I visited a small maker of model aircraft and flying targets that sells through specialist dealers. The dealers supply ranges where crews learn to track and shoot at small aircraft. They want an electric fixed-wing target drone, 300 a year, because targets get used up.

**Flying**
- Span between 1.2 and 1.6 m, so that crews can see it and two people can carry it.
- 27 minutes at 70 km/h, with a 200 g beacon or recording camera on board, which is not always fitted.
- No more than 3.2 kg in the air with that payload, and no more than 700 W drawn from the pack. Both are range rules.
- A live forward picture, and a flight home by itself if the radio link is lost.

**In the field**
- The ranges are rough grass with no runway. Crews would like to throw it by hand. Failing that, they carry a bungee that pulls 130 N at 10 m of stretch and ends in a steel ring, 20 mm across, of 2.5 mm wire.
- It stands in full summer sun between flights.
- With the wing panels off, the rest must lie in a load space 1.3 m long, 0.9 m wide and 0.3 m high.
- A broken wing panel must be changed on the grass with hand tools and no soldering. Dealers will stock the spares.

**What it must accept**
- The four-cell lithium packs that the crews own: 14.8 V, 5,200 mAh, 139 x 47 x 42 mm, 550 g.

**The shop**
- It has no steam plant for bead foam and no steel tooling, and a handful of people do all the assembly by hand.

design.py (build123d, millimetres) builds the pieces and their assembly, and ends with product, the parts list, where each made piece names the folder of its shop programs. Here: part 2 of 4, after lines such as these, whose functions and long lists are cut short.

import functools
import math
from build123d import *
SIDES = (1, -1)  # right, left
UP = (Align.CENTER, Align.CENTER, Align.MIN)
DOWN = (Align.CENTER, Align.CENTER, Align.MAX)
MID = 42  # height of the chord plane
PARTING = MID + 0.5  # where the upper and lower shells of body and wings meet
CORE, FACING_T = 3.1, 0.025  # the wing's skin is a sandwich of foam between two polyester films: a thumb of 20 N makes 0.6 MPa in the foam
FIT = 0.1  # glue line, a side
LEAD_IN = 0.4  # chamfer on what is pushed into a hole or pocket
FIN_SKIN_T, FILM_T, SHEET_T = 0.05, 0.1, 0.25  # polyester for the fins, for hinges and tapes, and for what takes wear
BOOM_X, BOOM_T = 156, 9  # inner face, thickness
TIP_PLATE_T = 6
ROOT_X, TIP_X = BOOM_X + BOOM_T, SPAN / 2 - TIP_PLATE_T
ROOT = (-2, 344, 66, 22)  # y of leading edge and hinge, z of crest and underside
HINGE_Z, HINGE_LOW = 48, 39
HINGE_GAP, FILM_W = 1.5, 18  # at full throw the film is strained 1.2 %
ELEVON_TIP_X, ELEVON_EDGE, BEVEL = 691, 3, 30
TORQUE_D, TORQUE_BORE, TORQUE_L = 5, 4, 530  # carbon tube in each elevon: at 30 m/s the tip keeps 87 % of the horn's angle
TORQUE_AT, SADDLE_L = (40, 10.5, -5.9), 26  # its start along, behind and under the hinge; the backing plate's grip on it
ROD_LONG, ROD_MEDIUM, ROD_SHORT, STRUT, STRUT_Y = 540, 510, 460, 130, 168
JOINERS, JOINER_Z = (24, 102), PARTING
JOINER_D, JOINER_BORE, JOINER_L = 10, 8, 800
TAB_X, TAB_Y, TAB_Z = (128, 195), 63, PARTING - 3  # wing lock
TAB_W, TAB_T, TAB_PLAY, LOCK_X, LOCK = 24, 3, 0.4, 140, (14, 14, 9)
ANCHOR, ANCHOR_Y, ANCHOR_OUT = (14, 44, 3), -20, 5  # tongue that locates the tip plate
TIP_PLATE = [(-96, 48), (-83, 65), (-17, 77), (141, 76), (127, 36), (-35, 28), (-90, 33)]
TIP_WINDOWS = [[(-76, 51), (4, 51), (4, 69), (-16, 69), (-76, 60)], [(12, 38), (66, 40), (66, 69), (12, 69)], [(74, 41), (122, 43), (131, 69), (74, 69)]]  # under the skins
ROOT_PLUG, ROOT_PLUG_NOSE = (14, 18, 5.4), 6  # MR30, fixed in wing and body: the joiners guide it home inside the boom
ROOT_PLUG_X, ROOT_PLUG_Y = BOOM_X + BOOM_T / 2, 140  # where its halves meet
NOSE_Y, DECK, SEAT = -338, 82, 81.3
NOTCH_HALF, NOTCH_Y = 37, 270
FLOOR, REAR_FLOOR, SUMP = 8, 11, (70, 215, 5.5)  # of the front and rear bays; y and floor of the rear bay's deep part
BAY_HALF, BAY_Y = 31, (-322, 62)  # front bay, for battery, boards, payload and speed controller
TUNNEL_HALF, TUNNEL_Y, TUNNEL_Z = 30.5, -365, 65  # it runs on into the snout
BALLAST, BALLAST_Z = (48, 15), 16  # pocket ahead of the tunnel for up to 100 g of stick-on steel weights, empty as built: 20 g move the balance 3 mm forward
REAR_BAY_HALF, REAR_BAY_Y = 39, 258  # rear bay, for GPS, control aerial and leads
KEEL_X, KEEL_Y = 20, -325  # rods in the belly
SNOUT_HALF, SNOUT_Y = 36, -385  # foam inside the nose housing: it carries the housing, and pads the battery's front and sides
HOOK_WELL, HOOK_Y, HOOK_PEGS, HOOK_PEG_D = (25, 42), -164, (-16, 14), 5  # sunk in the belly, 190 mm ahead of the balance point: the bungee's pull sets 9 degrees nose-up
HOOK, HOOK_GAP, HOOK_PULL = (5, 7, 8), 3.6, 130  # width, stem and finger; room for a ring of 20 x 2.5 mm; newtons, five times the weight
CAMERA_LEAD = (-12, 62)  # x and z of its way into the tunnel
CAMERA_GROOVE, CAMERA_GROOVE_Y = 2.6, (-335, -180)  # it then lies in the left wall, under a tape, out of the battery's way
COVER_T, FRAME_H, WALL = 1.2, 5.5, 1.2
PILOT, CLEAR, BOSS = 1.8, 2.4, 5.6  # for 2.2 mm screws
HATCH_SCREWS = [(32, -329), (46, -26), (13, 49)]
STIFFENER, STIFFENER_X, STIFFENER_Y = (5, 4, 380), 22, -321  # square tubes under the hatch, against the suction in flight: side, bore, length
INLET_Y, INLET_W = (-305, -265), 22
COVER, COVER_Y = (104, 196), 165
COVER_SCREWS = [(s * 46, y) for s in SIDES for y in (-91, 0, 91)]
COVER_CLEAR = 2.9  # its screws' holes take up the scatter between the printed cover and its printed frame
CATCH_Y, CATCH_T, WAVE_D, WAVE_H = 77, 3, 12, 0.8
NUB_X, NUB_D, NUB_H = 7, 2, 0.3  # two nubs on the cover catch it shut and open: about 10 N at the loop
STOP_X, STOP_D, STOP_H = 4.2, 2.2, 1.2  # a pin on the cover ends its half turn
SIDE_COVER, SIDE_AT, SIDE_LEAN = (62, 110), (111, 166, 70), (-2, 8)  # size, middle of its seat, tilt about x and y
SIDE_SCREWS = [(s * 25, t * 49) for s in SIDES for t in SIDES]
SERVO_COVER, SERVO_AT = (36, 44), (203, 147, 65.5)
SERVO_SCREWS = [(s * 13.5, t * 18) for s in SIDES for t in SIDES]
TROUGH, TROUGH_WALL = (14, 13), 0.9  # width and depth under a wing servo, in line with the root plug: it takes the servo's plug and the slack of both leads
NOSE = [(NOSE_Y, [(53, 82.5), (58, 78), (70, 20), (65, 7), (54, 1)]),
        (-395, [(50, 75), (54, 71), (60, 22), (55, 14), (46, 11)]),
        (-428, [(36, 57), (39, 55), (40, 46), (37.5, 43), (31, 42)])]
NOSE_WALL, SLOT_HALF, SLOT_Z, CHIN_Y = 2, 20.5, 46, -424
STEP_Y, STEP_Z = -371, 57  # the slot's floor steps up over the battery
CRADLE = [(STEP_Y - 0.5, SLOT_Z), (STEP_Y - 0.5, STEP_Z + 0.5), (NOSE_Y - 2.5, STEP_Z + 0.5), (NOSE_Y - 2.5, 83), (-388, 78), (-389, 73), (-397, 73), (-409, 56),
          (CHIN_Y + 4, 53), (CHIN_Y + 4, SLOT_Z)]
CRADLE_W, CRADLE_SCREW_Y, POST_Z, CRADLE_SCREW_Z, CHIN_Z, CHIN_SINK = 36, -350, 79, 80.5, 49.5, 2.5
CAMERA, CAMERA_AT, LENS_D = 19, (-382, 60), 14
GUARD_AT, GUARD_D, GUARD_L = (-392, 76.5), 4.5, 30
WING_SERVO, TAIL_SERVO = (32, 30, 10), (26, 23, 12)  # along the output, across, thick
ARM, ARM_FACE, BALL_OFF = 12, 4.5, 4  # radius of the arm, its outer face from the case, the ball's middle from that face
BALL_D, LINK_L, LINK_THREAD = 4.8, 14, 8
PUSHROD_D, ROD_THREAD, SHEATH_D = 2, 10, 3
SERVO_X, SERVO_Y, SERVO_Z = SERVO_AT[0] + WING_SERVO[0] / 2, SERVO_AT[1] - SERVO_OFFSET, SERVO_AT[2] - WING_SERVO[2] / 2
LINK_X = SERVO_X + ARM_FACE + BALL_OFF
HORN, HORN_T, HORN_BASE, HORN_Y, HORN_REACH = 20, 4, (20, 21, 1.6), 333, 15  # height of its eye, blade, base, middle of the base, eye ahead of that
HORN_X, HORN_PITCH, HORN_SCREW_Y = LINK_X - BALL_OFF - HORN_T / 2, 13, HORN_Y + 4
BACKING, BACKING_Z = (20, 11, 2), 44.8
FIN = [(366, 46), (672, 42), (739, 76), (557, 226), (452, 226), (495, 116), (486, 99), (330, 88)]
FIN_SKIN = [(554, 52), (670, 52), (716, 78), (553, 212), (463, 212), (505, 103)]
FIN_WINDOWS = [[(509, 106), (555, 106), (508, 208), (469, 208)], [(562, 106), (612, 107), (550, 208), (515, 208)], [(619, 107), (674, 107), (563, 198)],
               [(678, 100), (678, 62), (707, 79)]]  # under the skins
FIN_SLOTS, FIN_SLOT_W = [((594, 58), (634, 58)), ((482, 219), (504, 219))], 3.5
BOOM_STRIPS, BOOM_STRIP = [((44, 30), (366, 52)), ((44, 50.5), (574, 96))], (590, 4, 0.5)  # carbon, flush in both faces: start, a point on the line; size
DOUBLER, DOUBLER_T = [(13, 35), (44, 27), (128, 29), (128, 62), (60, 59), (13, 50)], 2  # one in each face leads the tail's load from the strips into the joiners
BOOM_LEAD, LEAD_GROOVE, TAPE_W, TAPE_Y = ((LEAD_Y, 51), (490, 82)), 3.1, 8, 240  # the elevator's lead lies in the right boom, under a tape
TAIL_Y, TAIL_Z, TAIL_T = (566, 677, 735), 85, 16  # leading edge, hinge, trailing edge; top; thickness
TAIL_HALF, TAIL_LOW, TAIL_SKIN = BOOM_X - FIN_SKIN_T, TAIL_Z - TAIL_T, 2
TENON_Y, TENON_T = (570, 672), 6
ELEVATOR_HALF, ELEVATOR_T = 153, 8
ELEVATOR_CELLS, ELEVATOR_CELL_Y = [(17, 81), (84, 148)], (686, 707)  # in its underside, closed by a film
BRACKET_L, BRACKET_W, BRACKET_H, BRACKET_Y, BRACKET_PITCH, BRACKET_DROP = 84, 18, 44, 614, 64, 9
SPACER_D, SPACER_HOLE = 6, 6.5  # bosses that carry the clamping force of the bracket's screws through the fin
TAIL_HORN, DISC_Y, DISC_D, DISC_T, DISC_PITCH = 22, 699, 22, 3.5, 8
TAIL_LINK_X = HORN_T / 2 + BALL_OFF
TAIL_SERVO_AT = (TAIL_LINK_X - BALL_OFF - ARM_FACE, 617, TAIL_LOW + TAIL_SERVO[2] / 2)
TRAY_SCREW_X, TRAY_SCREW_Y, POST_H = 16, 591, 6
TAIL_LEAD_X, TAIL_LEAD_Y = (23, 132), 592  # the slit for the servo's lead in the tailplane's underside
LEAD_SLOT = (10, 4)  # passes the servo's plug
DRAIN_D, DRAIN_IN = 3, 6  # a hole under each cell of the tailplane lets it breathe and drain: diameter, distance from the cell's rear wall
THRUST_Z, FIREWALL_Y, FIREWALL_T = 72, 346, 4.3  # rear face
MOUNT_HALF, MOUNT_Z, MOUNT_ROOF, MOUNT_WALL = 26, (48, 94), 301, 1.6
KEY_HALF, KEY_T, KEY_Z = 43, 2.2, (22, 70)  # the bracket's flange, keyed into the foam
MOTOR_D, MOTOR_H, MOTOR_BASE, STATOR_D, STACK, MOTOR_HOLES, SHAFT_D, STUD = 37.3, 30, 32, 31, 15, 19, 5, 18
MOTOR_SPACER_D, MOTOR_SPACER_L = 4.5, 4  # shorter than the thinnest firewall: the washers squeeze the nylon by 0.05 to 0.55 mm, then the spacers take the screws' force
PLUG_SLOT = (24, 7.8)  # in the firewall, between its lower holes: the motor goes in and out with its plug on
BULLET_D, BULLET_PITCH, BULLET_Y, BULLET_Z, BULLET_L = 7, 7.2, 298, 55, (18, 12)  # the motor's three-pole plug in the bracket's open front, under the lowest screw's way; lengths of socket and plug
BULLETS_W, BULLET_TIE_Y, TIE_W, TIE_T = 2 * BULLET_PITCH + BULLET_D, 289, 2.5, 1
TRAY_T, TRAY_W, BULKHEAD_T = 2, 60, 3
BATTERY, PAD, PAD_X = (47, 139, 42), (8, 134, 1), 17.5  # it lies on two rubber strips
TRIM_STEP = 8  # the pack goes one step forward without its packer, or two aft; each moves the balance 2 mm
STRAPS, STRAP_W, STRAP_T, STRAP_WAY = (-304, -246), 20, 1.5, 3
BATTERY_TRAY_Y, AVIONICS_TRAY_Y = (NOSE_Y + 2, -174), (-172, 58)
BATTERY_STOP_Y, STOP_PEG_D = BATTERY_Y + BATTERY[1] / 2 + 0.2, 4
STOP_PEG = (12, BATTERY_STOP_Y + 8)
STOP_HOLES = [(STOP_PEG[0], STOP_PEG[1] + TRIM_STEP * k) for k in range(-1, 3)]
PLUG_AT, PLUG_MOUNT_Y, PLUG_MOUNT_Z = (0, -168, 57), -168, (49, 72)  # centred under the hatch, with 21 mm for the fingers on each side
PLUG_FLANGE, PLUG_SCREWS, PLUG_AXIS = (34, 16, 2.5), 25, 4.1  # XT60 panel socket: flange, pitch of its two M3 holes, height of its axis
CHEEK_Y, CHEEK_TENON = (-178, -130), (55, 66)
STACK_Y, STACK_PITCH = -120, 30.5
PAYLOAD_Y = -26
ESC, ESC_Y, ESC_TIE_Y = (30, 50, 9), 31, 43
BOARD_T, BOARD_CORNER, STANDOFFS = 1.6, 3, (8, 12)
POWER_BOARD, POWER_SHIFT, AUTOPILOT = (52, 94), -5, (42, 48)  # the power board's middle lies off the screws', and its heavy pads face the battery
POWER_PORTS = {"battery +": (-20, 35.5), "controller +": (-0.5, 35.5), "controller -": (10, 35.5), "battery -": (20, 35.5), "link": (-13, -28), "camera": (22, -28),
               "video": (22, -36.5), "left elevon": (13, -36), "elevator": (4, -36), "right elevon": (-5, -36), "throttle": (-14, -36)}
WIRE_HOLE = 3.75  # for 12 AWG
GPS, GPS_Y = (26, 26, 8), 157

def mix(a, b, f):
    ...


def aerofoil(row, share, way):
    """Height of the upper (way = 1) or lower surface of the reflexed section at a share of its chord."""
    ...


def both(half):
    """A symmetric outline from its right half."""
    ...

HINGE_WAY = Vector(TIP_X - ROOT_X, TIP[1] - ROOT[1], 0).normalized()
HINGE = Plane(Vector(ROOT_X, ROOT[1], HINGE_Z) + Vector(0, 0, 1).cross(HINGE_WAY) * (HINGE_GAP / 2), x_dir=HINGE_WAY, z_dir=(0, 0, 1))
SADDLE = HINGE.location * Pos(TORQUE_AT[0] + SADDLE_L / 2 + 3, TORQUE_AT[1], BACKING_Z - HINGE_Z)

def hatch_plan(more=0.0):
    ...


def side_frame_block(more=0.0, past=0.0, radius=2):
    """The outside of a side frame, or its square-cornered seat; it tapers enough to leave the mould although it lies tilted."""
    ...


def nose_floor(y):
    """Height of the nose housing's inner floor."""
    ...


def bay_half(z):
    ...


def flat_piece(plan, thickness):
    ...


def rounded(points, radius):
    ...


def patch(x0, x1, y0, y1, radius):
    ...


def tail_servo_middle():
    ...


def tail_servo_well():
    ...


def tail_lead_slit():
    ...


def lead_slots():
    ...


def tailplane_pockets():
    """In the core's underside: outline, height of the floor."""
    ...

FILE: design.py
def tailplane_plan(tenons=True):
    with BuildSketch() as plan:
        with Locations((0, (TAIL_Y[0] + TAIL_Y[1] - HINGE_GAP / 2) / 2)):
            Rectangle(2 * TAIL_HALF, TAIL_Y[1] - HINGE_GAP / 2 - TAIL_Y[0])
        if tenons:
            with Locations((0, sum(TENON_Y) / 2)):
                Rectangle(2 * (ROOT_X + 1.5), TENON_Y[1] - TENON_Y[0] - TENON_T - 1)
    return plan.sketch


TAIL_CHAMFER = 3
TRAY_HOLES = [(s * TRAY_SCREW_X, TRAY_SCREW_Y, 7) for s in SIDES]
LEAD_HOLES = [(-6, TAIL_SERVO_AT[1] - 16), (TAIL_LEAD_X[0] + LEAD_SLOT[0] / 2, TAIL_LEAD_Y)]  # the servo's lead loops over the top between them


@functools.cache
def make_tailplane():
    with BuildPart() as tail:
        with BuildSketch(Plane.XY.offset(TAIL_Z)):
            add(tailplane_plan(False))
        extrude(amount=TAIL_SKIN - TAIL_T)
        chamfer(tail.edges().filter_by(Axis.X).group_by(Axis.Z)[0], TAIL_CHAMFER)
        with BuildSketch(Plane.XY.offset(TAIL_Z)):
            add(tailplane_plan())
        extrude(amount=-TENON_T)
        for plan, floor in tailplane_pockets():
            with BuildSketch(Plane.XY.offset(floor)):
                add(plan)
            extrude(amount=-TAIL_T, mode=Mode.SUBTRACT)
        with BuildSketch(Plane.XY.offset(TAIL_Z)):
            add(lead_slots())
        extrude(amount=-TAIL_T, mode=Mode.SUBTRACT)
        for x, y, d in TRAY_HOLES:
            with Locations((x, y, TAIL_Z)):
                Hole(d / 2)
    return tail.part


def make_tail_skin():
    """Closes the tailplane from below."""
    cells = [cell.bounding_box() for cell, _ in tailplane_pockets()[3:]]
    with BuildSketch() as plan:
        add(patch(-TAIL_HALF, TAIL_HALF, TAIL_Y[0] + TAIL_CHAMFER, TAIL_Y[1] - TAIL_CHAMFER - 1, 1))
        add([tail_servo_well(), tail_lead_slit()], mode=Mode.SUBTRACT)
        for x, y, d in TRAY_HOLES:
            with Locations((x, y)):
                Circle(d / 2, mode=Mode.SUBTRACT)
        with Locations(*[(cell.center().X, cell.max.Y - DRAIN_IN) for cell in cells]):
            Circle(DRAIN_D / 2, mode=Mode.SUBTRACT)
    return flat_piece(plan.sketch, TAIL_SKIN)


def elevator_section():
    front, low = TAIL_Y[1] + HINGE_GAP / 2, TAIL_Z - ELEVATOR_T
    return [(front, TAIL_Z), (front, TAIL_Z - 1), (front + (ELEVATOR_T - 1) * math.tan(math.radians(BEVEL)), low), (DISC_Y + 12, low),
            (TAIL_Y[2], TAIL_Z - ELEVON_EDGE), (TAIL_Y[2], TAIL_Z)]


ELEVATOR_HOLES = [(DISC_Y, 7), (DISC_Y - DISC_PITCH, 5)]  # for the horn's two bosses


def elevator_cells():
    return [patch(s * x0, s * x1, *ELEVATOR_CELL_Y, 5.5) for s in SIDES for x0, x1 in ELEVATOR_CELLS]


@functools.cache
def make_elevator():
    with BuildPart() as elevator:
        with BuildSketch(Plane.YZ):
            Polygon(*elevator_section(), align=None)
        extrude(amount=ELEVATOR_HALF, both=True)
        with BuildSketch(Plane.XY.offset(TAIL_Z - TAIL_SKIN)):
            add(elevator_cells())
        extrude(amount=-ELEVATOR_T, mode=Mode.SUBTRACT)
        for y, d in ELEVATOR_HOLES:
            with Locations((0, y, TAIL_Z)):
                Hole(d / 2)
    return elevator.part


# ---------------------------------------------------------------- plates and sheet

def rib_point(share, way):
    """A point of the boom's edge, where it follows the root section 1 mm proud."""
    return round(mix(ROOT[0], ROOT[1], share) - (share < 0.1) * 0.8, 1), round(aerofoil(ROOT, share, way) + way, 1)


def boom_outline():
    with BuildSketch() as plan:
        with BuildLine():
            ThreePointArc(rib_point(0.02, -1), (ROOT[0] - 2, MID), rib_point(0.02, 1))
            for way, shares in ((1, (0.02, 0.06, 0.13, 0.28, 0.44)), (-1, (0.02, 0.06, 0.13, 0.28, 0.5))):
                ThreePointArc(*(rib_point(f, way) for f in shares[:3]))
                ThreePointArc(*(rib_point(f, way) for f in shares[2:]))
            ThreePointArc(rib_point(0.5, -1), rib_point(0.75, -1), rib_point(1, -1))
            ThreePointArc(rib_point(0.44, 1), (240, 73), FIN[-1])
            Polyline(rib_point(1, -1), *FIN)
        make_face()
        fillet([v for v in plan.vertices() if v.X > ROOT[1] + 5], 5)
    return plan.sketch


def slot_plan(start, end, width):
    with BuildSketch() as plan:
        SlotCenterPoint(tuple((Vector(start) + Vector(end)) / 2)[:2], end, width)
    return plan.sketch


def tab_window():
    return patch(TAB_Y - TAB_W / 2 - 2, TAB_Y + TAB_W / 2 + 2, TAB_Z - 1, TAB_Z + TAB_T + 1, 2)


def fin_mortise():
    z = TAIL_Z - TENON_T / 2
    return slot_plan((TENON_Y[0] + TENON_T / 2, z), (TENON_Y[1] - TENON_T / 2, z), TENON_T + 2 * FIT)


def boom_windows():
    """Through the plate."""
    half = ROOT_PLUG[0] / 2 + 1.5
    return {"way for the root tab": tab_window(), "way for the wing's plug": patch(ROOT_PLUG_Y - half, ROOT_PLUG_Y + half, PARTING - 1.5, PARTING + ROOT_PLUG[2] + 1.5, 2),
            "eye": slot_plan((378, 63), (394, 63.5), 9), "mortise for the tailplane": fin_mortise(),
            "lower slot": slot_plan(*FIN_SLOTS[0], FIN_SLOT_W), "upper slot": slot_plan(*FIN_SLOTS[1], FIN_SLOT_W)}


def fin_windows():
    return [rounded(corners, 4) for corners in FIN_WINDOWS]


def boom_strip_ends():
    return [(Vector(a), Vector(a) + (Vector(b) - Vector(a)).normalized() * BOOM_STRIP[0]) for a, b in BOOM_STRIPS]


def boom_grooves():
    """In each face, for two carbon strips."""
    return [slot_plan(tuple(a)[:2], tuple(b)[:2], BOOM_STRIP[1] + FIT) for a, b in boom_strip_ends()]


def doubler_seat():
    with BuildSketch() as plan:
        add(rounded(DOUBLER, 4))
        offset(amount=FIT)
    return plan.sketch


def lead_groove():
    """It runs out into the way of the wing's plug."""
    start, end = (Vector(p) for p in BOOM_LEAD)
    return slot_plan(tuple(start - (end - start).normalized() * 10)[:2], BOOM_LEAD[1], LEAD_GROOVE)


FIN_SCREWS = [(BRACKET_Y + s * BRACKET_PITCH / 2, TAIL_LOW - BRACKET_DROP) for s in SIDES]
BOOM_HOLES = [*((y, JOINER_Z, JOINER_D + FIT) for y in JOINERS), *((y, z, SPACER_HOLE) for y, z in FIN_SCREWS)]


@functools.cache
def boom_plate():
    """Its inner face lies on z = 0. It slides on the joiners, between body and wing; the strips give it 17 N m2 sideways."""
    with BuildPart() as boom:
        with BuildSketch():
            add(boom_outline())
            add([*boom_windows().values(), *fin_windows()], mode=Mode.SUBTRACT)
            for y, z, d in BOOM_HOLES:
                with Locations((y, z)):
                    Circle(d / 2, mode=Mode.SUBTRACT)
        extrude(amount=BOOM_T)
        with BuildSketch(Plane.XY, Plane.XY.offset(BOOM_T - BOOM_STRIP[2])):
            add(boom_grooves())
        extrude(amount=BOOM_STRIP[2], mode=Mode.SUBTRACT)
        with BuildSketch(Plane.XY, Plane.XY.offset(BOOM_T - BOOM_STRIP[2] - DOUBLER_T)):
            add(doubler_seat())
        extrude(amount=BOOM_STRIP[2] + DOUBLER_T, mode=Mode.SUBTRACT)
    return boom.part


def make_right_boom():
    with BuildPart() as boom:
        add(boom_plate())
        with BuildSketch():
            add(lead_groove())
        extrude(amount=LEAD_GROOVE, mode=Mode.SUBTRACT)
    return boom.part


def make_left_boom():
    return mirror(boom_plate(), Plane.XY)


def make_boom_doubler():
    """Bears on both joiners; the strips of its face are glued over it, to beyond the window. 40 N at the tail's leg make 23 MPa in the pair."""
    with BuildSketch() as plan:
        add(rounded(DOUBLER, 4))
        add(tab_window(), mode=Mode.SUBTRACT)
        with Locations(*[(y, JOINER_Z) for y in JOINERS]):
            Circle((JOINER_D + FIT) / 2, mode=Mode.SUBTRACT)
    return flat_piece(plan.sketch, DOUBLER_T)


def make_boom_tape():
    """Shuts the elevator's lead into its groove, from the body to 100 mm behind the propeller."""
    return flat_piece(patch(0, BOOM_LEAD[1][0] - TAPE_Y - 8, -TAPE_W / 2, TAPE_W / 2, 1), FILM_T)


def make_camera_tape():
    """Shuts the camera's lead into its groove, all along the battery's way."""
    half = (CAMERA_GROOVE_Y[1] - BAY_Y[0]) / 2 - 6
    return flat_piece(patch(-TAPE_W, TAPE_W, -half, half, 1), FILM_T)


def make_tail_tape():
    """Over the lead's slit in the tailplane."""
    return flat_piece(patch(TAIL_LEAD_X[0] + LEAD_SLOT[0], TAIL_LEAD_X[1] - 10, -TAPE_W, TAPE_W, 1), FILM_T)


def make_fin_skin():
    """One on each face of a fin; the pair carries its side load."""
    with BuildSketch() as plan:
        add(rounded(FIN_SKIN, 6))
        add([fin_mortise(), slot_plan(*FIN_SLOTS[0], FIN_SLOT_W)], mode=Mode.SUBTRACT)
        with Locations(*FIN_SCREWS):
            Circle(SPACER_HOLE / 2, mode=Mode.SUBTRACT)
    return flat_piece(plan.sketch, FIN_SKIN_T)


TIP_CORE = TIP_PLATE_T - 2 * SHEET_T


def tip_slot():
    return slot_plan(*((ANCHOR_Y + s * ANCHOR[1] / 2, PARTING) for s in SIDES), ANCHOR[2] + 3 * FIT)


def tip_windows():
    return [rounded(corners, 4) for corners in TIP_WINDOWS]


def make_tip_plate():
    with BuildSketch() as plan:
        add(rounded(TIP_PLATE, 3))
        add([tip_slot(), *tip_windows()], mode=Mode.SUBTRACT)
    return flat_piece(plan.sketch, TIP_CORE)


def make_inner_tip_skin():
    return flat_piece(rounded(TIP_PLATE, 3) - tip_slot(), SHEET_T)


def make_outer_tip_skin():
    return flat_piece(rounded(TIP_PLATE, 3), SHEET_T)


def make_tip_anchor():
    """Lies between the wing's shells, and reaches past the tip, at x = 0, into the plate."""
    return flat_piece(patch(-ANCHOR[0], ANCHOR_OUT, -ANCHOR[1] / 2, ANCHOR[1] / 2, 2), ANCHOR[2])


def make_root_tab():
    """Glued into a wing; it reaches through the boom to the lock screw."""
    with BuildSketch() as plan:
        with Locations((sum(TAB_X) / 2 - LOCK_X, 0)):
            RectangleRounded(TAB_X[1] - TAB_X[0], TAB_W, 4)
        Circle(2.5, mode=Mode.SUBTRACT)
    return flat_piece(plan.sketch, TAB_T)


def tray_plan(ends, straps):
    """With a waist for each strap."""
    with BuildSketch() as plan:
        add(patch(-TRAY_W / 2, TRAY_W / 2, *ends, 4))
        with Locations(*[(s * (BATTERY[0] / 2 + 6), y) for s in SIDES for y in straps]):
            RectangleRounded(12, STRAP_W + 4, 1.5, mode=Mode.SUBTRACT)
    return plan.sketch


def make_battery_tray():
    """With two rows of holes for the battery's stop, and one for a peg of the hook."""
    with BuildSketch() as plan:
        add(tray_plan(BATTERY_TRAY_Y, STRAPS))
        with Locations((0, sum(STRAPS) / 2)):
            RectangleRounded(24, STRAPS[1] - STRAPS[0] - STRAP_W - 4, 6, mode=Mode.SUBTRACT)
        with Locations(*[(s * x, y) for s in SIDES for x, y in STOP_HOLES]):
            Circle(STOP_PEG_D / 2 + 0.2, mode=Mode.SUBTRACT)
        with Locations((0, HOOK_Y + HOOK_PEGS[0])):
            Circle(HOOK_PEG_D / 2 + FIT, mode=Mode.SUBTRACT)
    return flat_piece(plan.sketch, TRAY_T)

def make_battery_packer():
    """Pads the pack's front and shuts the ballast pocket; a finger in its hole draws it out, and its shoulders pass under the camera's lead."""
    foot, head, top = TUNNEL_HALF - 0.5, BALLAST[0] / 2 + 1.5, STEP_Z - NOSE_WALL - FLOOR - TRAY_T - 3 * FIT
    with BuildSketch() as plan:
        add(rounded(both([(foot, 0), (foot, top / 2), (head, top / 2 + 6), (head, top)]), 3))
        with GridLocations(2 * PAD_X, 0, 2, 1):  # it slides in over the rubber strips
            RectangleRounded(PAD[0] + 2, 2 * PAD[2] + 2, 1, mode=Mode.SUBTRACT)
        with Locations((0, BATTERY[2] - 6)):
            Circle(4, mode=Mode.SUBTRACT)
    return flat_piece(plan.sketch, TRIM_STEP)


def make_battery_pad():
    """Keeps the pack from creeping under its straps."""
    with BuildSketch() as plan:
        RectangleRounded(*PAD[:2], 2)
    return flat_piece(plan.sketch, PAD[2])


def make_avionics_tray():
    """Carries the two boards on the usual 30.5 mm square, the payload and the speed controller."""
    with BuildSketch() as plan:
        add(tray_plan(AVIONICS_TRAY_Y, [PAYLOAD_Y]))
        with Locations((0, STACK_Y)):
            with GridLocations(STACK_PITCH, STACK_PITCH, 2, 2):
                Circle(1.7, mode=Mode.SUBTRACT)
            Circle(14, mode=Mode.SUBTRACT)
        with Locations((0, HOOK_Y + HOOK_PEGS[1])):
            Circle(HOOK_PEG_D / 2 + FIT, mode=Mode.SUBTRACT)
        add([patch(-22, 22, STACK_Y + 22, PAYLOAD_Y - 24, 8), patch(-10, 10, ESC_Y - 20, ESC_TIE_Y - 6, 6)], mode=Mode.SUBTRACT)
        with Locations(*[(s * (ESC[0] + 3) / 2, ESC_TIE_Y) for s in SIDES]):
            RectangleRounded(3, TIE_W + 2, 0.5, mode=Mode.SUBTRACT)
    return flat_piece(plan.sketch, TRAY_T)


def make_plug_mount():
    """Bridges the bay with a tenon in each cheek, and carries the flange of the battery's socket."""
    shoulder, tenon = (lambda z, less=less: (bay_half(z) - FIT - less, z) for less in (TRAY_T, 2 * FIT))
    (low, high), (a, b) = PLUG_MOUNT_Z, CHEEK_TENON
    with BuildSketch() as plan:
        Polygon(*both([shoulder(low), shoulder(a), tenon(a), tenon(b), shoulder(b), shoulder(high)]), align=None)
        with Locations((0, PLUG_AT[2])):
            add(power_section(-2 * FIT), mode=Mode.SUBTRACT)
        with Locations(*[(s * PLUG_SCREWS / 2, PLUG_AT[2] + PLUG_AXIS) for s in SIDES]):
            Circle(1.6, mode=Mode.SUBTRACT)
    return flat_piece(plan.sketch, BULKHEAD_T)


def make_plug_cheek():
    """Stands on the trays, and is glued flat on the bay's wall across both shells: plugging with 40 N makes under 0.1 MPa in the foam. Its heights are from the bay's floor."""
    (front, rear), top = CHEEK_Y, PLUG_MOUNT_Z[1] - FLOOR
    with BuildSketch() as plan:
        add(rounded([(front, TRAY_T), (rear, TRAY_T), (rear, top / 2), (PLUG_MOUNT_Y + 12, top), (front, top)], 2))
        add(patch(front + 8, rear - 8, TRAY_T + 8, top / 2 + 2, 6), mode=Mode.SUBTRACT)
        with Locations((PLUG_MOUNT_Y + BULKHEAD_T / 2, sum(CHEEK_TENON) / 2 - FLOOR)):
            Rectangle(BULKHEAD_T + 2 * FIT, CHEEK_TENON[1] - CHEEK_TENON[0] + 3 * FIT, mode=Mode.SUBTRACT)
    return flat_piece(plan.sketch, TRAY_T)


def make_bulkhead():
    """Between the two bays, with a window for air and leads."""
    top = SEAT - FRAME_H - 1
    with BuildSketch() as plan:
        Polygon(*both([(REAR_BAY_HALF - 3, REAR_FLOOR), (REAR_BAY_HALF - 2, top)]), align=None)
        fillet(plan.vertices(), 2)
        with Locations((0, (REAR_FLOOR + top) / 2)):
            RectangleRounded(2 * BAY_HALF - 4, top - REAR_FLOOR - 14, 6, mode=Mode.SUBTRACT)
    return flat_piece(plan.sketch, BULKHEAD_T)


def inlet_plan(more=0.0):
    return rounded(both([(2 + more, INLET_Y[0] - more), (INLET_W / 2 + more, INLET_Y[1] + more)]), 1)


HATCH_SEAM = [(s * (HATCH_SCREWS[1][0] - 4), HATCH_SCREWS[1][1]) for s in SIDES]


def make_battery_hatch():
    with BuildSketch() as plan:
        add(hatch_plan())
        add(inlet_plan(), mode=Mode.SUBTRACT)
        with Locations(*[(s * x, y) for s in SIDES for x, y in HATCH_SCREWS]):
            Circle(CLEAR / 2, mode=Mode.SUBTRACT)
    with BuildPart() as hatch:
        add(flat_piece(plan.sketch, COVER_T))
        with BuildSketch(Plane.XY.offset(COVER_T)):  # engraved seam over the rib
            add(slot_plan(*HATCH_SEAM, 0.3))
        extrude(amount=-0.3, mode=Mode.SUBTRACT)
    return hatch.part


def make_belly_skid():
    """Takes the wear of landings."""
    with BuildSketch() as plan:
        RectangleRounded(52, ROD_MEDIUM + 10, 12)
        with Locations((0, HOOK_Y - KEEL_Y - ROD_MEDIUM / 2)):
            RectangleRounded(HOOK_WELL[0] + 1, HOOK_WELL[1] + 1, 3, mode=Mode.SUBTRACT)
    return flat_piece(plan.sketch, SHEET_T)


def make_elevon_film():
    """Along the hinge, with a notch for the horn."""
    horn = HINGE.to_local_coords(Vector(HORN_X, HORN_Y, HINGE_Z))
    with BuildSketch() as plan:
        with Locations((8, 0)):
            Rectangle((ELEVON_TIP_X - ROOT_X) / HINGE_WAY.X - 20, FILM_W, align=(Align.MIN, Align.CENTER))
        with Locations((horn.X, FILM_W / 2)):
            RectangleRounded(32, FILM_W - 1, 1, mode=Mode.SUBTRACT)
    return flat_piece(plan.sketch, FILM_T)


def make_elevator_facing():
    """Closes the cells of one half of the elevator into a torsion box."""
    half = (ELEVATOR_CELLS[-1][1] - ELEVATOR_CELLS[0][0]) / 2 + 4
    return flat_piece(patch(-half, half, ELEVATOR_CELL_Y[0] - 4, ELEVATOR_CELL_Y[1] + 4, 2), FACING_T)


def make_elevator_film():
    with BuildSketch() as plan:
        RectangleRounded(2 * ELEVATOR_HALF - 4, 12, 1)
    return flat_piece(plan.sketch, FILM_T)


# ---------------------------------------------------------------- printed pieces

def nose_block(inset):
    with BuildPart() as block:
        for k, (y, corners) in enumerate(NOSE):
            slant = inset * (1, 1.1, 1.3)[k]
            points = [(x - slant * (0.5, 1, 1, 0.8, 0.3)[i], z - slant * (1, 0.4, -0.1, -0.7, -1)[i]) for i, (x, z) in enumerate(corners)]
            with BuildSketch(Plane.XZ.offset(-y + inset * (1, 0, -1)[k])):
                Polygon(*both(points), align=None)
        loft(ruled=True)
    return block.part


def camera_slot(more):
    front, step, rear = NOSE_Y - 120, STEP_Y + more, NOSE_Y - NOSE_WALL + more
    with BuildPart() as slot:
        with BuildSketch(Plane.YZ):
            Polygon((front, SLOT_Z - more), (step, SLOT_Z - more), (step, STEP_Z - more), (rear, STEP_Z - more), (rear, DECK + 20), (front, DECK + 20), align=None)
        extrude(amount=SLOT_HALF + more, both=True)
    return slot.part


@functools.cache
def make_nose_housing():
    recess = lambda more: Solid.make_box(2 * (SLOT_HALF + more), 20, 60, Plane((-SLOT_HALF - more, CHIN_Y - 20 + more, 0)))
    with BuildPart() as nose:
        add(nose_block(0))
        add(nose_block(NOSE_WALL) - camera_slot(NOSE_WALL) - recess(NOSE_WALL), mode=Mode.SUBTRACT)
        add(camera_slot(0) + recess(0), mode=Mode.SUBTRACT)  # for the camera cradle; the cheeks stand before it
        with Locations((0, CHIN_Y, SLOT_Z - 1)):
            Box(2 * SLOT_HALF + 1, CRADLE[-1][0] - CHIN_Y, 8, align=(Align.CENTER, Align.MIN, Align.MIN))  # chin
        with Locations((0, CRADLE_SCREW_Y, STEP_Z - 1)):
            Cylinder(3.5, POST_Z - STEP_Z + 1, align=UP)  # post for the cradle
        with Locations((0, CRADLE_SCREW_Y, POST_Z)):
            Hole(PILOT / 2, 8)
        with Locations(Plane.XZ.offset(-CHIN_Y)):
            with Locations((0, CHIN_Z)):
                CounterBoreHole(CLEAR / 2, 2.3, CHIN_SINK, 6)
        low = nose_floor(NOSE_Y - NOSE_WALL) + FIT / 2
        with BuildSketch(Plane.XZ.offset(-NOSE_Y)):  # for the snout
            with Locations((0, low)):
                Rectangle(2 * (SNOUT_HALF + FIT), STEP_Z - NOSE_WALL - FIT - low, align=(Align.CENTER, Align.MIN))
        extrude(amount=NOSE_WALL + 0.2, mode=Mode.SUBTRACT)
        chamfer(nose.faces().sort_by(Axis.Y)[-1].inner_wires().edges().filter_by(Axis.Z), LEAD_IN)
        with BuildSketch(Plane.XZ.offset(-NOSE_Y)):  # camera lead, hatch tongue
            with Locations(CAMERA_LEAD):
                Circle(4.4)
            with Locations((0, SEAT - 4.2)):
                Rectangle(25, 3.4)
        extrude(amount=NOSE_WALL + 0.5, mode=Mode.SUBTRACT)
        (y0, rear), (y1, front) = NOSE[:2]
        with BuildSketch(Plane((0, y0, rear[0][1]), x_dir=(1, 0, 0), z_dir=(0, front[0][1] - rear[0][1], y0 - y1))):  # grooves and dimples in the cheeks
            with Locations(*[(s * x, -33) for s in SIDES for x in (26, 30)]):
                SlotOverall(42, 1.2, rotation=90)
            with Locations(*[(s * 41, -11) for s in SIDES]):
                Circle(1.8)
        extrude(amount=-0.5, mode=Mode.SUBTRACT)
        with BuildSketch(Plane.YZ):  # a vent in each flank
            with Locations((NOSE_Y - 11, 24)):
                Circle(1.2)
        extrude(amount=BOOM_X, both=True, mode=Mode.SUBTRACT)
    return nose.part


@functools.cache
def make_camera_cradle():
    y, z = CAMERA_AT
    with BuildPart() as cradle:
        with BuildSketch(Plane.YZ):
            Polygon(*CRADLE, align=None)
        extrude(amount=CRADLE_W / 2, both=True)
        chamfer([e for e in cradle.edges() if abs(e.center().X) > 17 and e.center().Z > 79], 1.2)
        chamfer([e for e in cradle.edges() if abs(e.center().X) > 17 and e.center().Y < -400 and e.center().Z > 54], 0.8)
        with BuildSketch(Plane.YZ):  # room for the lead, open behind and below
            Polygon((NOSE_Y, SLOT_Z), (NOSE_Y, 81), (NOSE_Y - 4.5, 81), (y + 5, 77.5), (y + 5, SLOT_Z), align=None)
        extrude(amount=CRADLE_W / 2 - 2, both=True, mode=Mode.SUBTRACT)
        with BuildSketch(Plane.YZ):
            Polygon((y - 5, SLOT_Z), (y - 5, z + 10), (-397, z + 10), (-408, 54), (-412, 52.8), (-412, SLOT_Z), align=None)
        extrude(amount=CRADLE_W / 2 - 2, both=True, mode=Mode.SUBTRACT)
        with Locations((0, y + 2, SLOT_Z)):
            Box(CAMERA + 0.2, CAMERA + 4.4, z + CAMERA / 2 + 0.5 - SLOT_Z, align=UP, mode=Mode.SUBTRACT)
        with Locations((0, CRADLE_SCREW_Y, POST_Z)):
            Cylinder(3.5, 2.2, align=UP)
        with Locations((0, CRADLE_SCREW_Y, 85)):
            CounterBoreHole(CLEAR / 2, 2.3, 85 - CRADLE_SCREW_Z, 8)
        for s in SIDES:  # ears for the guard
            with BuildSketch(Plane.YZ.offset(s * GUARD_L / 2)):
                with Locations(GUARD_AT):
                    Circle(3)
                    with Locations((1, -2)):
                        Rectangle(8, 4)
            extrude(amount=s * (CRADLE_W - GUARD_L) / 2)
        with BuildSketch(Plane.YZ):
            with Locations(GUARD_AT):
                Circle(1.1)
            with Locations(CAMERA_AT):
                Circle(1.1)
        extrude(amount=CRADLE_W, both=True, mode=Mode.SUBTRACT)
        with Locations(Plane.XZ.offset(-y + 8)):
            with Locations((0, z)):
                Cylinder(LENS_D / 2 + 0.8, 26, align=UP, mode=Mode.SUBTRACT)
        with Locations(Plane.XZ.offset(-CRADLE[-1][0])):
            with Locations((0, CHIN_Z)):
                Hole(PILOT / 2, 7)
    return cradle.part


def make_hatch_inlet():
    """Under the hatch's front end: the ramp of the air inlet, and the tongue that hooks into the nose."""
    x, y = HATCH_SCREWS[0]
    with BuildPart() as inlet:
        with BuildSketch():
            add(inlet_plan(WALL))
        extrude(amount=-11)
        with BuildSketch(Plane.YZ):
            Polygon((INLET_Y[0] - 3, -WALL), (INLET_Y[1] + 3, -10.5), (INLET_Y[1] + 3, -12), (INLET_Y[0] - 3, -12), align=None)
        extrude(amount=20, both=True, mode=Mode.SUBTRACT)
        with BuildSketch():
            with Locations((0, (y + INLET_Y[0]) / 2)):
                Rectangle(6, INLET_Y[0] - y)
        extrude(amount=-WALL)
        with BuildPart(mode=Mode.SUBTRACT):
            with BuildSketch(Plane.YZ):
                Polygon((INLET_Y[0], 0), (INLET_Y[1] + 3, -9), (INLET_Y[1] + 3, 0), align=None)
            extrude(amount=20, both=True)
            with BuildSketch():
                Polygon(*both([(2, INLET_Y[0]), (INLET_W / 2 + 0.6, INLET_Y[1] + 3)]), align=None)
            extrude(amount=-12, mode=Mode.INTERSECT)
        with BuildSketch():
            with Locations((0, y)):
                SlotCenterToCenter(2 * x, BOSS)
        extrude(amount=-FRAME_H)
        with Locations((0, y, -FRAME_H)):
            Box(24, y - NOSE_Y + 6, 2.5, align=(Align.CENTER, Align.MAX, Align.MIN))
        chamfer(inlet.edges().filter_by(Axis.X).group_by(Axis.Y)[0], 0.6)
        with Locations(*[(s * x, y) for s in SIDES]):
            Hole(PILOT / 2, FRAME_H)
    return inlet.part


def make_hatch_rib():
    """Clasps the stiffeners, and locates the hatch in a pocket of the body."""
    x, side = HATCH_SCREWS[1][0], STIFFENER[0]
    with BuildPart() as rib:
        Box(2 * x, 2.4, FRAME_H, align=DOWN)
        Box(2 * (STIFFENER_X + side + 2), 2.4, side + 3.5, align=DOWN)
        with GridLocations(2 * STIFFENER_X, 0, 2, 1):
            Box(side + 0.5, 3, side + 0.25, align=DOWN, mode=Mode.SUBTRACT)
        with GridLocations(2 * x, 0, 2, 1):
            Cylinder(BOSS / 2 + 0.6, FRAME_H, align=DOWN)
            Hole(PILOT / 2, FRAME_H)
    return rib.part


def make_hatch_block():
    """Between the stiffeners; it backs the hatch where the catch bears."""
    x = HATCH_SCREWS[2][0]
    with BuildPart() as block:
        Box(2 * STIFFENER_X - STIFFENER[0] - 0.5, 2.4, STIFFENER[0], align=DOWN)
        with GridLocations(2 * x, 0, 2, 1):
            Cylinder(BOSS / 2, FRAME_H, align=DOWN)
            Hole(PILOT / 2, FRAME_H)
    return block.part


def make_hatch_catch():
    """A turn button with a loop for the finger; its lobe lies on the hatch."""
    with BuildPart() as catch:
        with BuildSketch():
            with Locations((0, -11)):
                SlotOverall(34, 18, rotation=90)
            with Locations((0, -7)):
                SlotOverall(48, 7)
            Circle(1.6, mode=Mode.SUBTRACT)
        extrude(amount=CATCH_T)
        chamfer(catch.edges().group_by(Axis.Z)[0], 0.5)
        with GridLocations(2 * NUB_X, 0, 2, 1):  # dimples for the cover's nubs
            Cone(NUB_D / 2 + 0.04, NUB_D / 2 - 0.4, NUB_H + 0.07, align=UP, mode=Mode.SUBTRACT)
        with BuildSketch():  # track of the stop pin
            short = math.degrees(0.2 / STOP_X)
            SlotArc(CenterArc((0, 0), STOP_X, 180 + short, 180 - 2 * short), STOP_D + 0.4)
        extrude(amount=STOP_H + 0.3, mode=Mode.SUBTRACT)
        with BuildSketch(Plane.XZ.offset(7)):
            with Locations((0, -4)):
                RectangleRounded(43, 48, 16)
                RectangleRounded(36, 41, 12.5, mode=Mode.SUBTRACT)
            with Locations((0, 1)):
                Rectangle(50, 40, align=(Align.CENTER, Align.MAX), mode=Mode.SUBTRACT)
        extrude(amount=2.3, both=True)
    return catch.part


def make_rear_frame():
    """Glued into the rim of the rear bay; it takes the cover's screws."""
    w, l = COVER[0] - 2, COVER[1] - 2
    with BuildPart() as frame:
        with BuildSketch():
            RectangleRounded(w, l, 3)
            RectangleRounded(w - 2 * WALL, l - 2 * WALL, 2, mode=Mode.SUBTRACT)
            with Locations(*[(x + math.copysign(1, x), y + (y and math.copysign(1, y))) for x, y in COVER_SCREWS]):
                RectangleRounded(BOSS + 2, BOSS + 2.4, 2.5)
        extrude(amount=-FRAME_H)
        with BuildSketch(Plane.XY.offset(-FRAME_H)):
            RectangleRounded(w, l, 3)
            RectangleRounded(w - 10, l - 8, 2, mode=Mode.SUBTRACT)
        extrude(amount=WALL)
        with Locations(*COVER_SCREWS):
            Hole(PILOT / 2, FRAME_H)
    return frame.part


def ramp(width, y0, y1, depth, mouth):
    """A sunken air ramp from y0, where it is mouth wide, to y1, open at its deep end: what to add under a cover, and what to cut."""
    shapes = []
    for more in (WALL, 0):
        with BuildPart() as wedge:
            with BuildSketch(Plane.YZ):
                Polygon((y0 - more, COVER_T), (y0 - more, COVER_T - more), (y1, COVER_T - depth - more), (y1, COVER_T), align=None)
            extrude(amount=width, both=True)
            with BuildSketch(Plane.XY.offset(COVER_T)):
                Polygon(*both([(mouth / 2 + more, y0 - more), (width / 2 + more, y1)]), align=None)
            extrude(amount=-depth - 3, mode=Mode.INTERSECT)
        shapes.append(wedge.part)
    return shapes


def make_rear_cover():
    vent, panel = (51, 75), 2
    with BuildPart() as cover:
        with BuildSketch():
            RectangleRounded(*COVER, 3)
        extrude(amount=COVER_T)
        chamfer(cover.edges().group_by(Axis.Z)[-1], 0.4)
        duct, air = ramp(40, *vent, 6, 40)
        add(duct)
        add(air, mode=Mode.SUBTRACT)
        with BuildSketch(Plane.XY.offset(COVER_T)):  # bead round the vent
            with Locations((0, sum(vent) / 2 + 1)):
                RectangleRounded(44, vent[1] - vent[0] + 2, 1)
                with Locations((0, -2)):
                    Rectangle(40, vent[1] - vent[0] + 2, mode=Mode.SUBTRACT)
        extrude(amount=0.8)
        with BuildSketch(Plane.XY.offset(COVER_T)):  # the panel over the GPS
            with Locations((0, panel)):
                RectangleRounded(48, 70, 4)
                RectangleRounded(46, 68, 3, mode=Mode.SUBTRACT)
            with Locations((0, panel + 40)):
                SlotOverall(34, 1)
        extrude(amount=-0.35, mode=Mode.SUBTRACT)
        with BuildSketch():  # fence for the GPS
            with Locations((0, GPS_Y - COVER_Y)):
                Rectangle(GPS[0] + 0.4 + 2 * WALL, GPS[1] + 0.4 + 2 * WALL)
                Rectangle(GPS[0] + 0.4, GPS[1] + 0.4, mode=Mode.SUBTRACT)
        extrude(amount=-2.5)
        with Locations(*[(0, CATCH_Y - COVER_Y + s * 5.5) for s in SIDES]):  # ribs that carry the catch
            Box(84, 2.4, 4, align=DOWN)
        with BuildSketch(Plane.XY.offset(COVER_T)):
            with Locations((0, GPS_Y - COVER_Y)):
                with GridLocations(29, 36, 2, 2):
                    RectangleRounded(7, 4.5, 1)
            with Locations(*COVER_SCREWS):
                Circle(COVER_CLEAR / 2)
            with Locations((0, CATCH_Y - COVER_Y)):
                Circle(1.6)
            with Locations((34, 88)):  # sound hole beside the buzzer
                Circle(1.8)
            with Locations((-7, 8), (0, 8), (-4, -26)):  # vents in the panel
                Circle(0.8)
        extrude(amount=-COVER_T, mode=Mode.SUBTRACT)
        with Locations((0, CATCH_Y - COVER_Y, COVER_T)):  # nubs and stop pin under the catch
            with GridLocations(2 * NUB_X, 0, 2, 1):
                Cone(NUB_D / 2, NUB_D / 2 - 0.36, NUB_H, align=UP)
            with Locations((STOP_X, 0)):
                Cylinder(STOP_D / 2, STOP_H, align=UP)
    return cover.part


def make_side_frame():
    """Glued into the rim of a side bay."""
    with BuildPart() as frame:
        add(side_frame_block())
        with BuildSketch():
            RectangleRounded(SIDE_COVER[0] - 6.4, SIDE_COVER[1] - 6.4, 2)
            with Locations(*[(x + math.copysign(1, x), y + math.copysign(1, y)) for x, y in SIDE_SCREWS]):
                RectangleRounded(BOSS + 2, BOSS + 2, 2.5, mode=Mode.SUBTRACT)
        extrude(amount=-FRAME_H, mode=Mode.SUBTRACT)
        with Locations(*SIDE_SCREWS):
            Hole(PILOT / 2, FRAME_H)
    return frame.part


def make_side_cover():
    rear = SIDE_COVER[1] / 2
    with BuildPart() as cover:
        with BuildSketch():
            RectangleRounded(*SIDE_COVER, 3)
        extrude(amount=COVER_T)
        chamfer(cover.edges().group_by(Axis.Z)[-1], 0.4)
        with BuildSketch(Plane.YZ):  # finger tab
            Polygon((rear - 12, COVER_T - 0.5), (rear + 8, COVER_T - 0.5), (rear + 11, 4), (rear + 10, 5), (rear + 5, 4), (rear - 11, 4), align=None)
        extrude(amount=8, both=True)
        duct, air = ramp(14, -31, -9, 6, 5)
        add(duct)
        add(air, mode=Mode.SUBTRACT)
        with Locations(*[(x, y, COVER_T) for x, y in SIDE_SCREWS]):
            Hole(CLEAR / 2, COVER_T)
        with Locations((-11, 26, COVER_T), (0, 18, COVER_T), (11, 26, COVER_T)):  # air outlets
            Hole(1.5, COVER_T)
    return cover.part


def make_servo_box():
    """Holds a wing servo on its side, over the trough for its plug; either end can face outboard."""
    deep, trough = WING_SERVO[2], (0, SERVO_Y - SERVO_AT[1], -WING_SERVO[2])
    with BuildPart() as box:
        with BuildSketch():
            RectangleRounded(*SERVO_COVER, 3)
        extrude(amount=-deep - WALL)
        chamfer(box.edges().group_by(Axis.Z)[0], LEAD_IN)
        with Locations(trough):
            Box(SERVO_COVER[0] - 2 * LEAD_IN, TROUGH[0] + 2 * TROUGH_WALL, TROUGH[1] + TROUGH_WALL, align=DOWN)
            Box(SERVO_COVER[0], *TROUGH, align=DOWN, mode=Mode.SUBTRACT)
        Box(WING_SERVO[0] + 0.3, WING_SERVO[1] + 0.3, deep, align=DOWN, mode=Mode.SUBTRACT)
        Box(SERVO_COVER[0], 25, deep, align=DOWN, mode=Mode.SUBTRACT)  # for the arm at one end and the lead at the other
        with GridLocations(0, (SERVO_COVER[1] + WING_SERVO[1]) / 2, 1, 2):
            Box(20, 4.4, deep, align=DOWN, mode=Mode.SUBTRACT)
        with Locations(*SERVO_SCREWS):
            Hole(PILOT / 2, 7)
    return box.part


def make_servo_cover():
    with BuildPart() as cover:
        with BuildSketch():
            RectangleRounded(*SERVO_COVER, 3)
            with Locations(*SERVO_SCREWS):
                Circle(CLEAR / 2, mode=Mode.SUBTRACT)
        extrude(amount=COVER_T)
    return cover.part


def make_elevon_horn():
    w, l, t = HORN_BASE
    eye = (-HORN_REACH, HORN)
    with BuildPart() as horn:
        with BuildSketch():
            RectangleRounded(w, l, 2)
            with Locations(*[(s * HORN_PITCH / 2, HORN_SCREW_Y - HORN_Y) for s in SIDES]):
                Circle(CLEAR / 2, mode=Mode.SUBTRACT)
        extrude(amount=t)
        with BuildSketch(Plane.YZ):
            Polygon((1 - l / 2, t), (l / 2 - 2, t), (eye[0] + 2.2, eye[1] + 2.2), (eye[0] - 3, eye[1] - 1), align=None)
            with Locations(eye):
                Circle(3.3)
                Circle(1.1, mode=Mode.SUBTRACT)
        extrude(amount=HORN_T / 2, both=True)
    return horn.part


@functools.cache
def make_right_backing_plate():
    """Under the elevon: its bosses reach through the foam to the horn, and its saddle is glued on the torque tube."""
    saddle, axis_z = Plane(Pos(-HORN_X, -HORN_SCREW_Y, -BACKING_Z) * SADDLE), HINGE_Z + TORQUE_AT[2] - BACKING_Z
    across, inner = Plane(saddle.origin, x_dir=saddle.y_dir, z_dir=saddle.x_dir), (TORQUE_D + FIT) / 2
    with BuildPart() as plate:
        with BuildSketch():
            RectangleRounded(*BACKING[:2], 2)
        extrude(amount=-BACKING[2])
        with GridLocations(HORN_PITCH, 0, 2, 1):
            Cylinder(2.5, HINGE_Z - BACKING_Z, align=UP)
        chamfer(plate.edges().filter_by(GeomType.CIRCLE).group_by(Axis.Z)[-1], LEAD_IN)
        for r, length, mode in ((inner + WALL, SADDLE_L, Mode.ADD), (inner, 2 * SADDLE_L, Mode.SUBTRACT)):
            with BuildSketch(across):
                with BuildLine():
                    Polyline((-r, axis_z), (-r, 0), (r, 0), (r, axis_z))
                    ThreePointArc((r, axis_z), (0, axis_z - r), (-r, axis_z))
                make_face()
            extrude(amount=length / 2, both=True, mode=mode)
        with GridLocations(HORN_PITCH, 0, 2, 1):
            Cylinder(PILOT / 2, 10, mode=Mode.SUBTRACT)
    return plate.part


def make_left_backing_plate():
    return mirror(make_right_backing_plate(), Plane.YZ)


def make_battery_stop():
    """Pegged into the tray behind the pack; its tongue lies on the pack, under both straps, which keep the pegs home."""
    top, (peg_x, peg_y), half = PAD[2] + BATTERY[2], STOP_PEG, 18
    with BuildPart() as stop:
        with BuildSketch(Plane.XZ):
            Polygon(*both([(half, 0), (half, top - 8), (half - 6, top + WALL)]), align=None)
            with Locations((0, top - 13)):
                RectangleRounded(22, 16, 4, mode=Mode.SUBTRACT)  # passes the pack's plug
        extrude(amount=-1.6)
        Box(2 * half, 13, 1.6, align=(Align.CENTER, Align.MIN, Align.MIN))
        with BuildSketch(Plane.YZ.offset(half - WALL), Plane.YZ.offset(-half)):
            Polygon((0, 0), (13, 0), (13, 1.6), (1.6, top - 10), (0, top - 10), align=None)
        extrude(amount=WALL)
        with Locations((0, 0, top)):
            Box(14, BATTERY_STOP_Y - STRAPS[0] + STRAP_W / 2, WALL, align=(Align.CENTER, Align.MAX, Align.MIN))
        with Locations(*[(s * peg_x, peg_y - BATTERY_STOP_Y) for s in SIDES]):
            Cylinder(STOP_PEG_D / 2, TRAY_T + 2.5, align=DOWN)
        chamfer(stop.edges().group_by(Axis.Z)[0], 2 * LEAD_IN)
    return stop.part


def make_launch_hook():
    """Flush in the belly, pegged and glued under both trays. The bungee's ring slides off its finger when the drone overruns the line."""
    (w, l), (width, stem, finger), deep = HOOK_WELL, HOOK, FLOOR - SHEET_T
    with BuildPart() as hook:
        with BuildSketch():
            RectangleRounded(w, l, 3)
        extrude(amount=-deep)
        chamfer(hook.edges().group_by(Axis.Z)[-1], LEAD_IN)
        with BuildSketch(Plane.YZ):  # the well, with a ramp at each end
            Polygon((2 - l / 2, -deep), (-stem - 4, -WALL), (finger + 5, -WALL), (l / 2 - 2, -deep), align=None)
        extrude(amount=w / 2 - WALL, both=True, mode=Mode.SUBTRACT)
        with BuildSketch(Plane.YZ):
            Polygon((-stem - 4, -WALL), (1 - stem, -deep), (finger, -deep), (finger, 1.5 - deep), (HOOK_GAP / 2, -WALL - HOOK_GAP), (HOOK_GAP / 2, -WALL), align=None)
            with Locations((HOOK_GAP / 2, -WALL - HOOK_GAP / 2)):
                Circle(HOOK_GAP / 2, mode=Mode.SUBTRACT)
        extrude(amount=width / 2, both=True)
        with Locations(*[(0, y) for y in HOOK_PEGS]):
            Cylinder(HOOK_PEG_D / 2, TRAY_T, align=UP)
        chamfer(hook.edges().group_by(Axis.Z)[-1], LEAD_IN)
    return hook.part


def make_elevator_horn():
    """Under the elevator, with a boss for each of the disc's screws."""
    eye = (TAIL_Y[1] - DISC_Y, ELEVATOR_T - TAIL_HORN)
    with BuildPart() as horn:
        with BuildSketch():
            RectangleRounded(DISC_D, DISC_D, 4)
        extrude(amount=-1.6)
        with BuildSketch(Plane.YZ):
            Polygon((-10, -1), (eye[0] - 2.6, eye[1] + 2), (eye[0] + 1.5, eye[1] - 2.9), (9, -1), align=None)
            with Locations(eye):
                Circle(3.3)
                Circle(1.1, mode=Mode.SUBTRACT)
        extrude(amount=HORN_T / 2, both=True)
        for y, d in ELEVATOR_HOLES:
            with Locations((0, y - DISC_Y)):
                Cylinder(d / 2 - FIT, ELEVATOR_T, align=UP)
                chamfer(horn.edges(Select.LAST).filter_by(GeomType.CIRCLE).group_by(Axis.Z)[-1], LEAD_IN)
        with Locations((0, 0, ELEVATOR_T)):
            Hole(1.2, ELEVATOR_T)
            with Locations((0, -DISC_PITCH)):
                Hole(PILOT / 2, ELEVATOR_T - 1)
    return horn.part


def make_horn_disc():
    with BuildPart() as disc:
        with BuildSketch(Plane.XZ):
            with BuildLine():
                Polyline((5, DISC_T), (1.6, DISC_T), (1.6, 0), (DISC_D / 2 - 0.5, 0), (DISC_D / 2 - 0.5, 1.2))
                RadiusArc((DISC_D / 2 - 0.5, 1.2), (5, DISC_T), -9)
            make_face()
        revolve(axis=Axis.Z)
        with BuildSketch(Plane.XY.offset(WALL)):  # seat of the small screw, open to the front
            with Locations((0, -DISC_PITCH - 2)):
                SlotCenterToCenter(4, 4.6, rotation=90)
        extrude(amount=DISC_T, mode=Mode.SUBTRACT)
        with Locations((0, -DISC_PITCH, WALL)):
            Hole(CLEAR / 2, WALL)
    return disc.part


def make_tail_servo_tray():
    """Closes the servo's pocket from below."""
    x, y = tail_servo_middle()
    with BuildPart() as tray:
        with BuildSketch() as plan:
            Polygon((x - 18, y + 16), (x - 18, TRAY_SCREW_Y - 5), (TRAY_SCREW_X + 5, TRAY_SCREW_Y - 5), (TRAY_SCREW_X + 5, TRAY_SCREW_Y + 6),
                    (TAIL_SERVO_AT[0] - 0.5, y - 8), (TAIL_SERVO_AT[0] - 0.5, y + 16), align=None)
            fillet(plan.vertices(), 3)
        extrude(amount=-COVER_T)
        with BuildSketch():  # fences before and behind the case
            with Locations((x - 0.5, y)):
                Rectangle(TAIL_SERVO[0] - 2, TAIL_SERVO[1] + 0.2 + 2 * WALL)
                Rectangle(TAIL_SERVO[0], TAIL_SERVO[1] + 0.2, mode=Mode.SUBTRACT)
        extrude(amount=4)
        with Locations(*[(s * TRAY_SCREW_X, TRAY_SCREW_Y) for s in SIDES]):
            Cylinder(3.4, TAIL_T, align=UP)
        chamfer(tray.edges().filter_by(GeomType.CIRCLE).group_by(Axis.Z)[-1], LEAD_IN)
        with Locations(*[(s * TRAY_SCREW_X, TRAY_SCREW_Y, TAIL_T) for s in SIDES]):
            Hole(1.2, 12)
    return tray.part


def make_tray_post():
    """Spreads a tray screw's load on the foam."""
    with BuildPart() as post:
        with BuildSketch(Plane.XZ):
            Polygon((1.6, 0), (6, 0), (6, 1.2), (3.4, 2.5), (3, POST_H), (1.6, POST_H), align=None)
        revolve(axis=Axis.Z)
    return post.part


@functools.cache
def make_right_tail_bracket():
    """A shelf for the tailplane on the fin's inner face, at x = 0; the leg at its front takes the knocks of a landing."""
    front, deep, fin = -BRACKET_L / 2, 16, BOOM_T + 2 * FIN_SKIN_T
    screws = [(s * BRACKET_PITCH / 2, -BRACKET_DROP) for s in SIDES]
    with BuildPart() as bracket:
        with BuildSketch(Plane.XZ):
            Polygon((0, 0), (-BRACKET_W, 0), (-BRACKET_W, -WALL), (-WALL, -WALL), (-WALL, -deep), (0, -deep), align=None)
        extrude(amount=BRACKET_L / 2, both=True)
        with BuildSketch(Plane.XZ.offset(-front)):  # leg
            Polygon((0, 0), (-BRACKET_W, 0), (-BRACKET_W, -BRACKET_H / 2), (-13, -BRACKET_H), (0, -BRACKET_H), align=None)
        extrude(amount=-1.8)
        with BuildSketch(Plane.YZ):
            Polygon((front, 1 - deep), (front, -BRACKET_H), (front + 5, -BRACKET_H), (front + 14, 1 - deep), align=None)
        extrude(amount=1.8, dir=(-1, 0, 0))
        for y, z in screws:  # a pad and a gusset behind each boss
            with BuildSketch(Plane.XZ.offset(-y)):
                Polygon((0, 0), (-BRACKET_W, 0), (-BRACKET_W, -WALL), (-WALL, -deep), (0, -deep), align=None)
            extrude(amount=0.8, both=True)
            with Locations(Plane.YZ * Pos(y, z)):
                Cylinder(SPACER_D / 2 + 1, 3, align=DOWN)
        with Locations(*[Plane.YZ * Pos(place) for place in screws]):
            Cylinder(SPACER_D / 2, fin, align=UP)
        chamfer(bracket.edges().filter_by(GeomType.CIRCLE).group_by(Axis.X)[-1], LEAD_IN)
        with Locations(*[Plane.YZ.offset(fin) * Pos(place) for place in screws]):
            Hole(1.2, 10.5)
    return bracket.part


def make_left_tail_bracket():
    return mirror(make_right_tail_bracket(), Plane.YZ)


def make_lock_block():
    """Carries the insert for a wing's M4 screw."""
    with BuildPart() as block:
        with BuildSketch():
            RectangleRounded(*LOCK[:2], 2)
            Circle(2.5, mode=Mode.SUBTRACT)
        extrude(amount=LOCK[2])
        chamfer(block.edges().group_by(Axis.Z)[-1], LEAD_IN)
    return block.part

@functools.cache
def make_motor_bracket():
    low, high = MOUNT_Z
    front = NOTCH_Y - 1 + FIT
    with BuildPart() as bracket:
        with BuildSketch(Plane.YZ):
            Polygon((front, KEY_Z[0] + 6), (FIREWALL_Y - 20, low), (FIREWALL_Y, low), (FIREWALL_Y, high), (MOUNT_ROOF, high), (front + KEY_T, KEY_Z[1]), (front, KEY_Z[1]), align=None)
        extrude(amount=MOUNT_HALF, both=True)
        fillet([e for e in bracket.edges().filter_by(Axis.Y) if e.center().Z > high - 1], 1.8)
        with BuildSketch(Plane.YZ):
            with Locations((front, low + MOUNT_WALL)):
                Rectangle(FIREWALL_Y - FIREWALL_T - front, high - low - 2 * MOUNT_WALL, align=(Align.MIN, Align.MIN))
            with Locations((front + KEY_T, low)):
                Rectangle(70, 40, align=(Align.MIN, Align.MAX))
        extrude(amount=MOUNT_HALF - MOUNT_WALL, both=True, mode=Mode.SUBTRACT)
        with BuildSketch(Plane.XZ.offset(-front)):  # flange
            with Locations((0, sum(KEY_Z) / 2)):
                RectangleRounded(2 * KEY_HALF - 1, KEY_Z[1] - KEY_Z[0], 2)
            with Locations((0, low + MOUNT_WALL)):
                Rectangle(2 * (MOUNT_HALF - MOUNT_WALL), 40, align=(Align.CENTER, Align.MIN), mode=Mode.SUBTRACT)
            with Locations((0, 34)):
                SlotOverall(38, 14, mode=Mode.SUBTRACT)
        extrude(amount=-KEY_T)
        with BuildSketch(Plane.XZ.offset(-FIREWALL_Y)):  # hood over the motor's base
            with Locations((0, THRUST_Z)):
                Circle(high - THRUST_Z)
                Circle(high - THRUST_Z - 1.5, mode=Mode.SUBTRACT)
                Rectangle(60, 30, align=(Align.CENTER, Align.MAX), mode=Mode.SUBTRACT)
        extrude(amount=-22)
        with BuildSketch(Plane.XZ.offset(-FIREWALL_Y)):
            with Locations((0, THRUST_Z)):
                Circle(4.5)
                with PolarLocations(MOTOR_HOLES / 2, 4):
                    Circle(MOTOR_SPACER_D / 2 + FIT)
                with PolarLocations(17, 4, 45):  # cooling air and phase leads
                    Circle(5)
            with Locations((0, low + MOUNT_WALL)):
                RectangleRounded(*PLUG_SLOT, 2, align=(Align.CENTER, Align.MIN))
        extrude(amount=FIREWALL_T, mode=Mode.SUBTRACT)
        with Locations(*[(s * 14, y, high) for s in SIDES for y in (315, 333)]):  # vents
            Hole(1.5, MOUNT_WALL)
        with Locations((0, FIREWALL_Y + 7, high)):  # and in the hood
            Hole(1.2, 3)
        with BuildSketch(Plane.YZ):  # vents in the sides
            with Locations((335, 76), (305, 56)):
                Circle(2)
        extrude(amount=MOUNT_HALF, both=True, mode=Mode.SUBTRACT)
        with BuildSketch(Plane.XY.offset(low)):  # for a finger under the plug, and for its tie
            add(patch(-17, 17, BULLET_Y + 2, FIREWALL_Y - FIREWALL_T - 8, 8))
            with Locations(*[(s * (BULLETS_W + 3) / 2, BULLET_TIE_Y) for s in SIDES]):
                Rectangle(3, TIE_W + 2)
        extrude(amount=MOUNT_WALL, mode=Mode.SUBTRACT)
        with Locations(*[(0, BULLET_TIE_Y + s * 5, low) for s in SIDES]):  # two ribs on which the socket lies
            Box(BULLETS_W, WALL, BULLET_Z - BULLET_D / 2 - low, align=UP)
    return bracket.part


def board(size, wires=(), shift=0):
    with BuildSketch() as plan:
        with Locations((0, shift)):
            RectangleRounded(*size, BOARD_CORNER)
        with GridLocations(STACK_PITCH, STACK_PITCH, 2, 2):
            Circle(1.6, mode=Mode.SUBTRACT)
        for place in wires:
            with Locations(place):
                Circle(WIRE_HOLE / 2, mode=Mode.SUBTRACT)
    return flat_piece(plan.sketch, BOARD_T)


def make_power_board():
    """Shunt, surge suppressor, two 5 V converters, branch fuses and servo headers."""
    return board(POWER_BOARD, [POWER_PORTS[f"{end} {pole}"] for end in ("battery", "controller") for pole in "+-"], POWER_SHIFT)


def make_autopilot():
    """Processor, gyro, barometer and ports."""
    return board(AUTOPILOT)


# ---------------------------------------------------------------- linkages

WING_BALLS = (Vector(LINK_X, SERVO_Y, SERVO_Z + ARM), Vector(LINK_X, HORN_Y - HORN_REACH, HINGE_Z + HORN))
TAIL_BALLS = (Vector(TAIL_LINK_X, TAIL_SERVO_AT[1], TAIL_SERVO_AT[2] - ARM), Vector(TAIL_LINK_X, TAIL_Y[1], TAIL_Z - TAIL_HORN))
ROD_END = LINK_L - LINK_THREAD + 1  # from a ball's middle to the end of the rod


def pushrod_length(balls):
    return round((balls[1] - balls[0]).length - 2 * ROD_END)


def tube(d, length, bore=0.0, lead_in=0.0):
    with BuildPart() as piece:
        Cylinder(d / 2, length, align=UP)
        if lead_in:
            chamfer(piece.edges().filter_by(GeomType.CIRCLE), lead_in)
        if bore:
            Cylinder(bore / 2, length, align=UP, mode=Mode.SUBTRACT)
    return piece.part


def make_elevon_pushrod():
    return tube(PUSHROD_D, pushrod_length(WING_BALLS), lead_in=0.3)


def make_elevator_pushrod():
    return tube(PUSHROD_D, pushrod_length(TAIL_BALLS), lead_in=0.3)


# ---------------------------------------------------------------- bought units

def make_link_socket():
    """The ball's middle is the origin, its screw runs along z, the rod along +x."""
    with BuildPart() as socket:
        Cylinder(3.7, 3)
        with Locations(Plane.YZ.offset(2.6)):
            Cone(1.4, 2.1, 3.4, align=UP)
        with Locations(Plane.YZ.offset(6)):
            Cylinder(2.1, LINK_L - 6, align=UP)
        Sphere(BALL_D / 2 + 0.04, mode=Mode.SUBTRACT)
        with Locations(Plane.YZ.offset(LINK_L)):
            Hole(PUSHROD_D / 2, LINK_THREAD)
    return socket.part
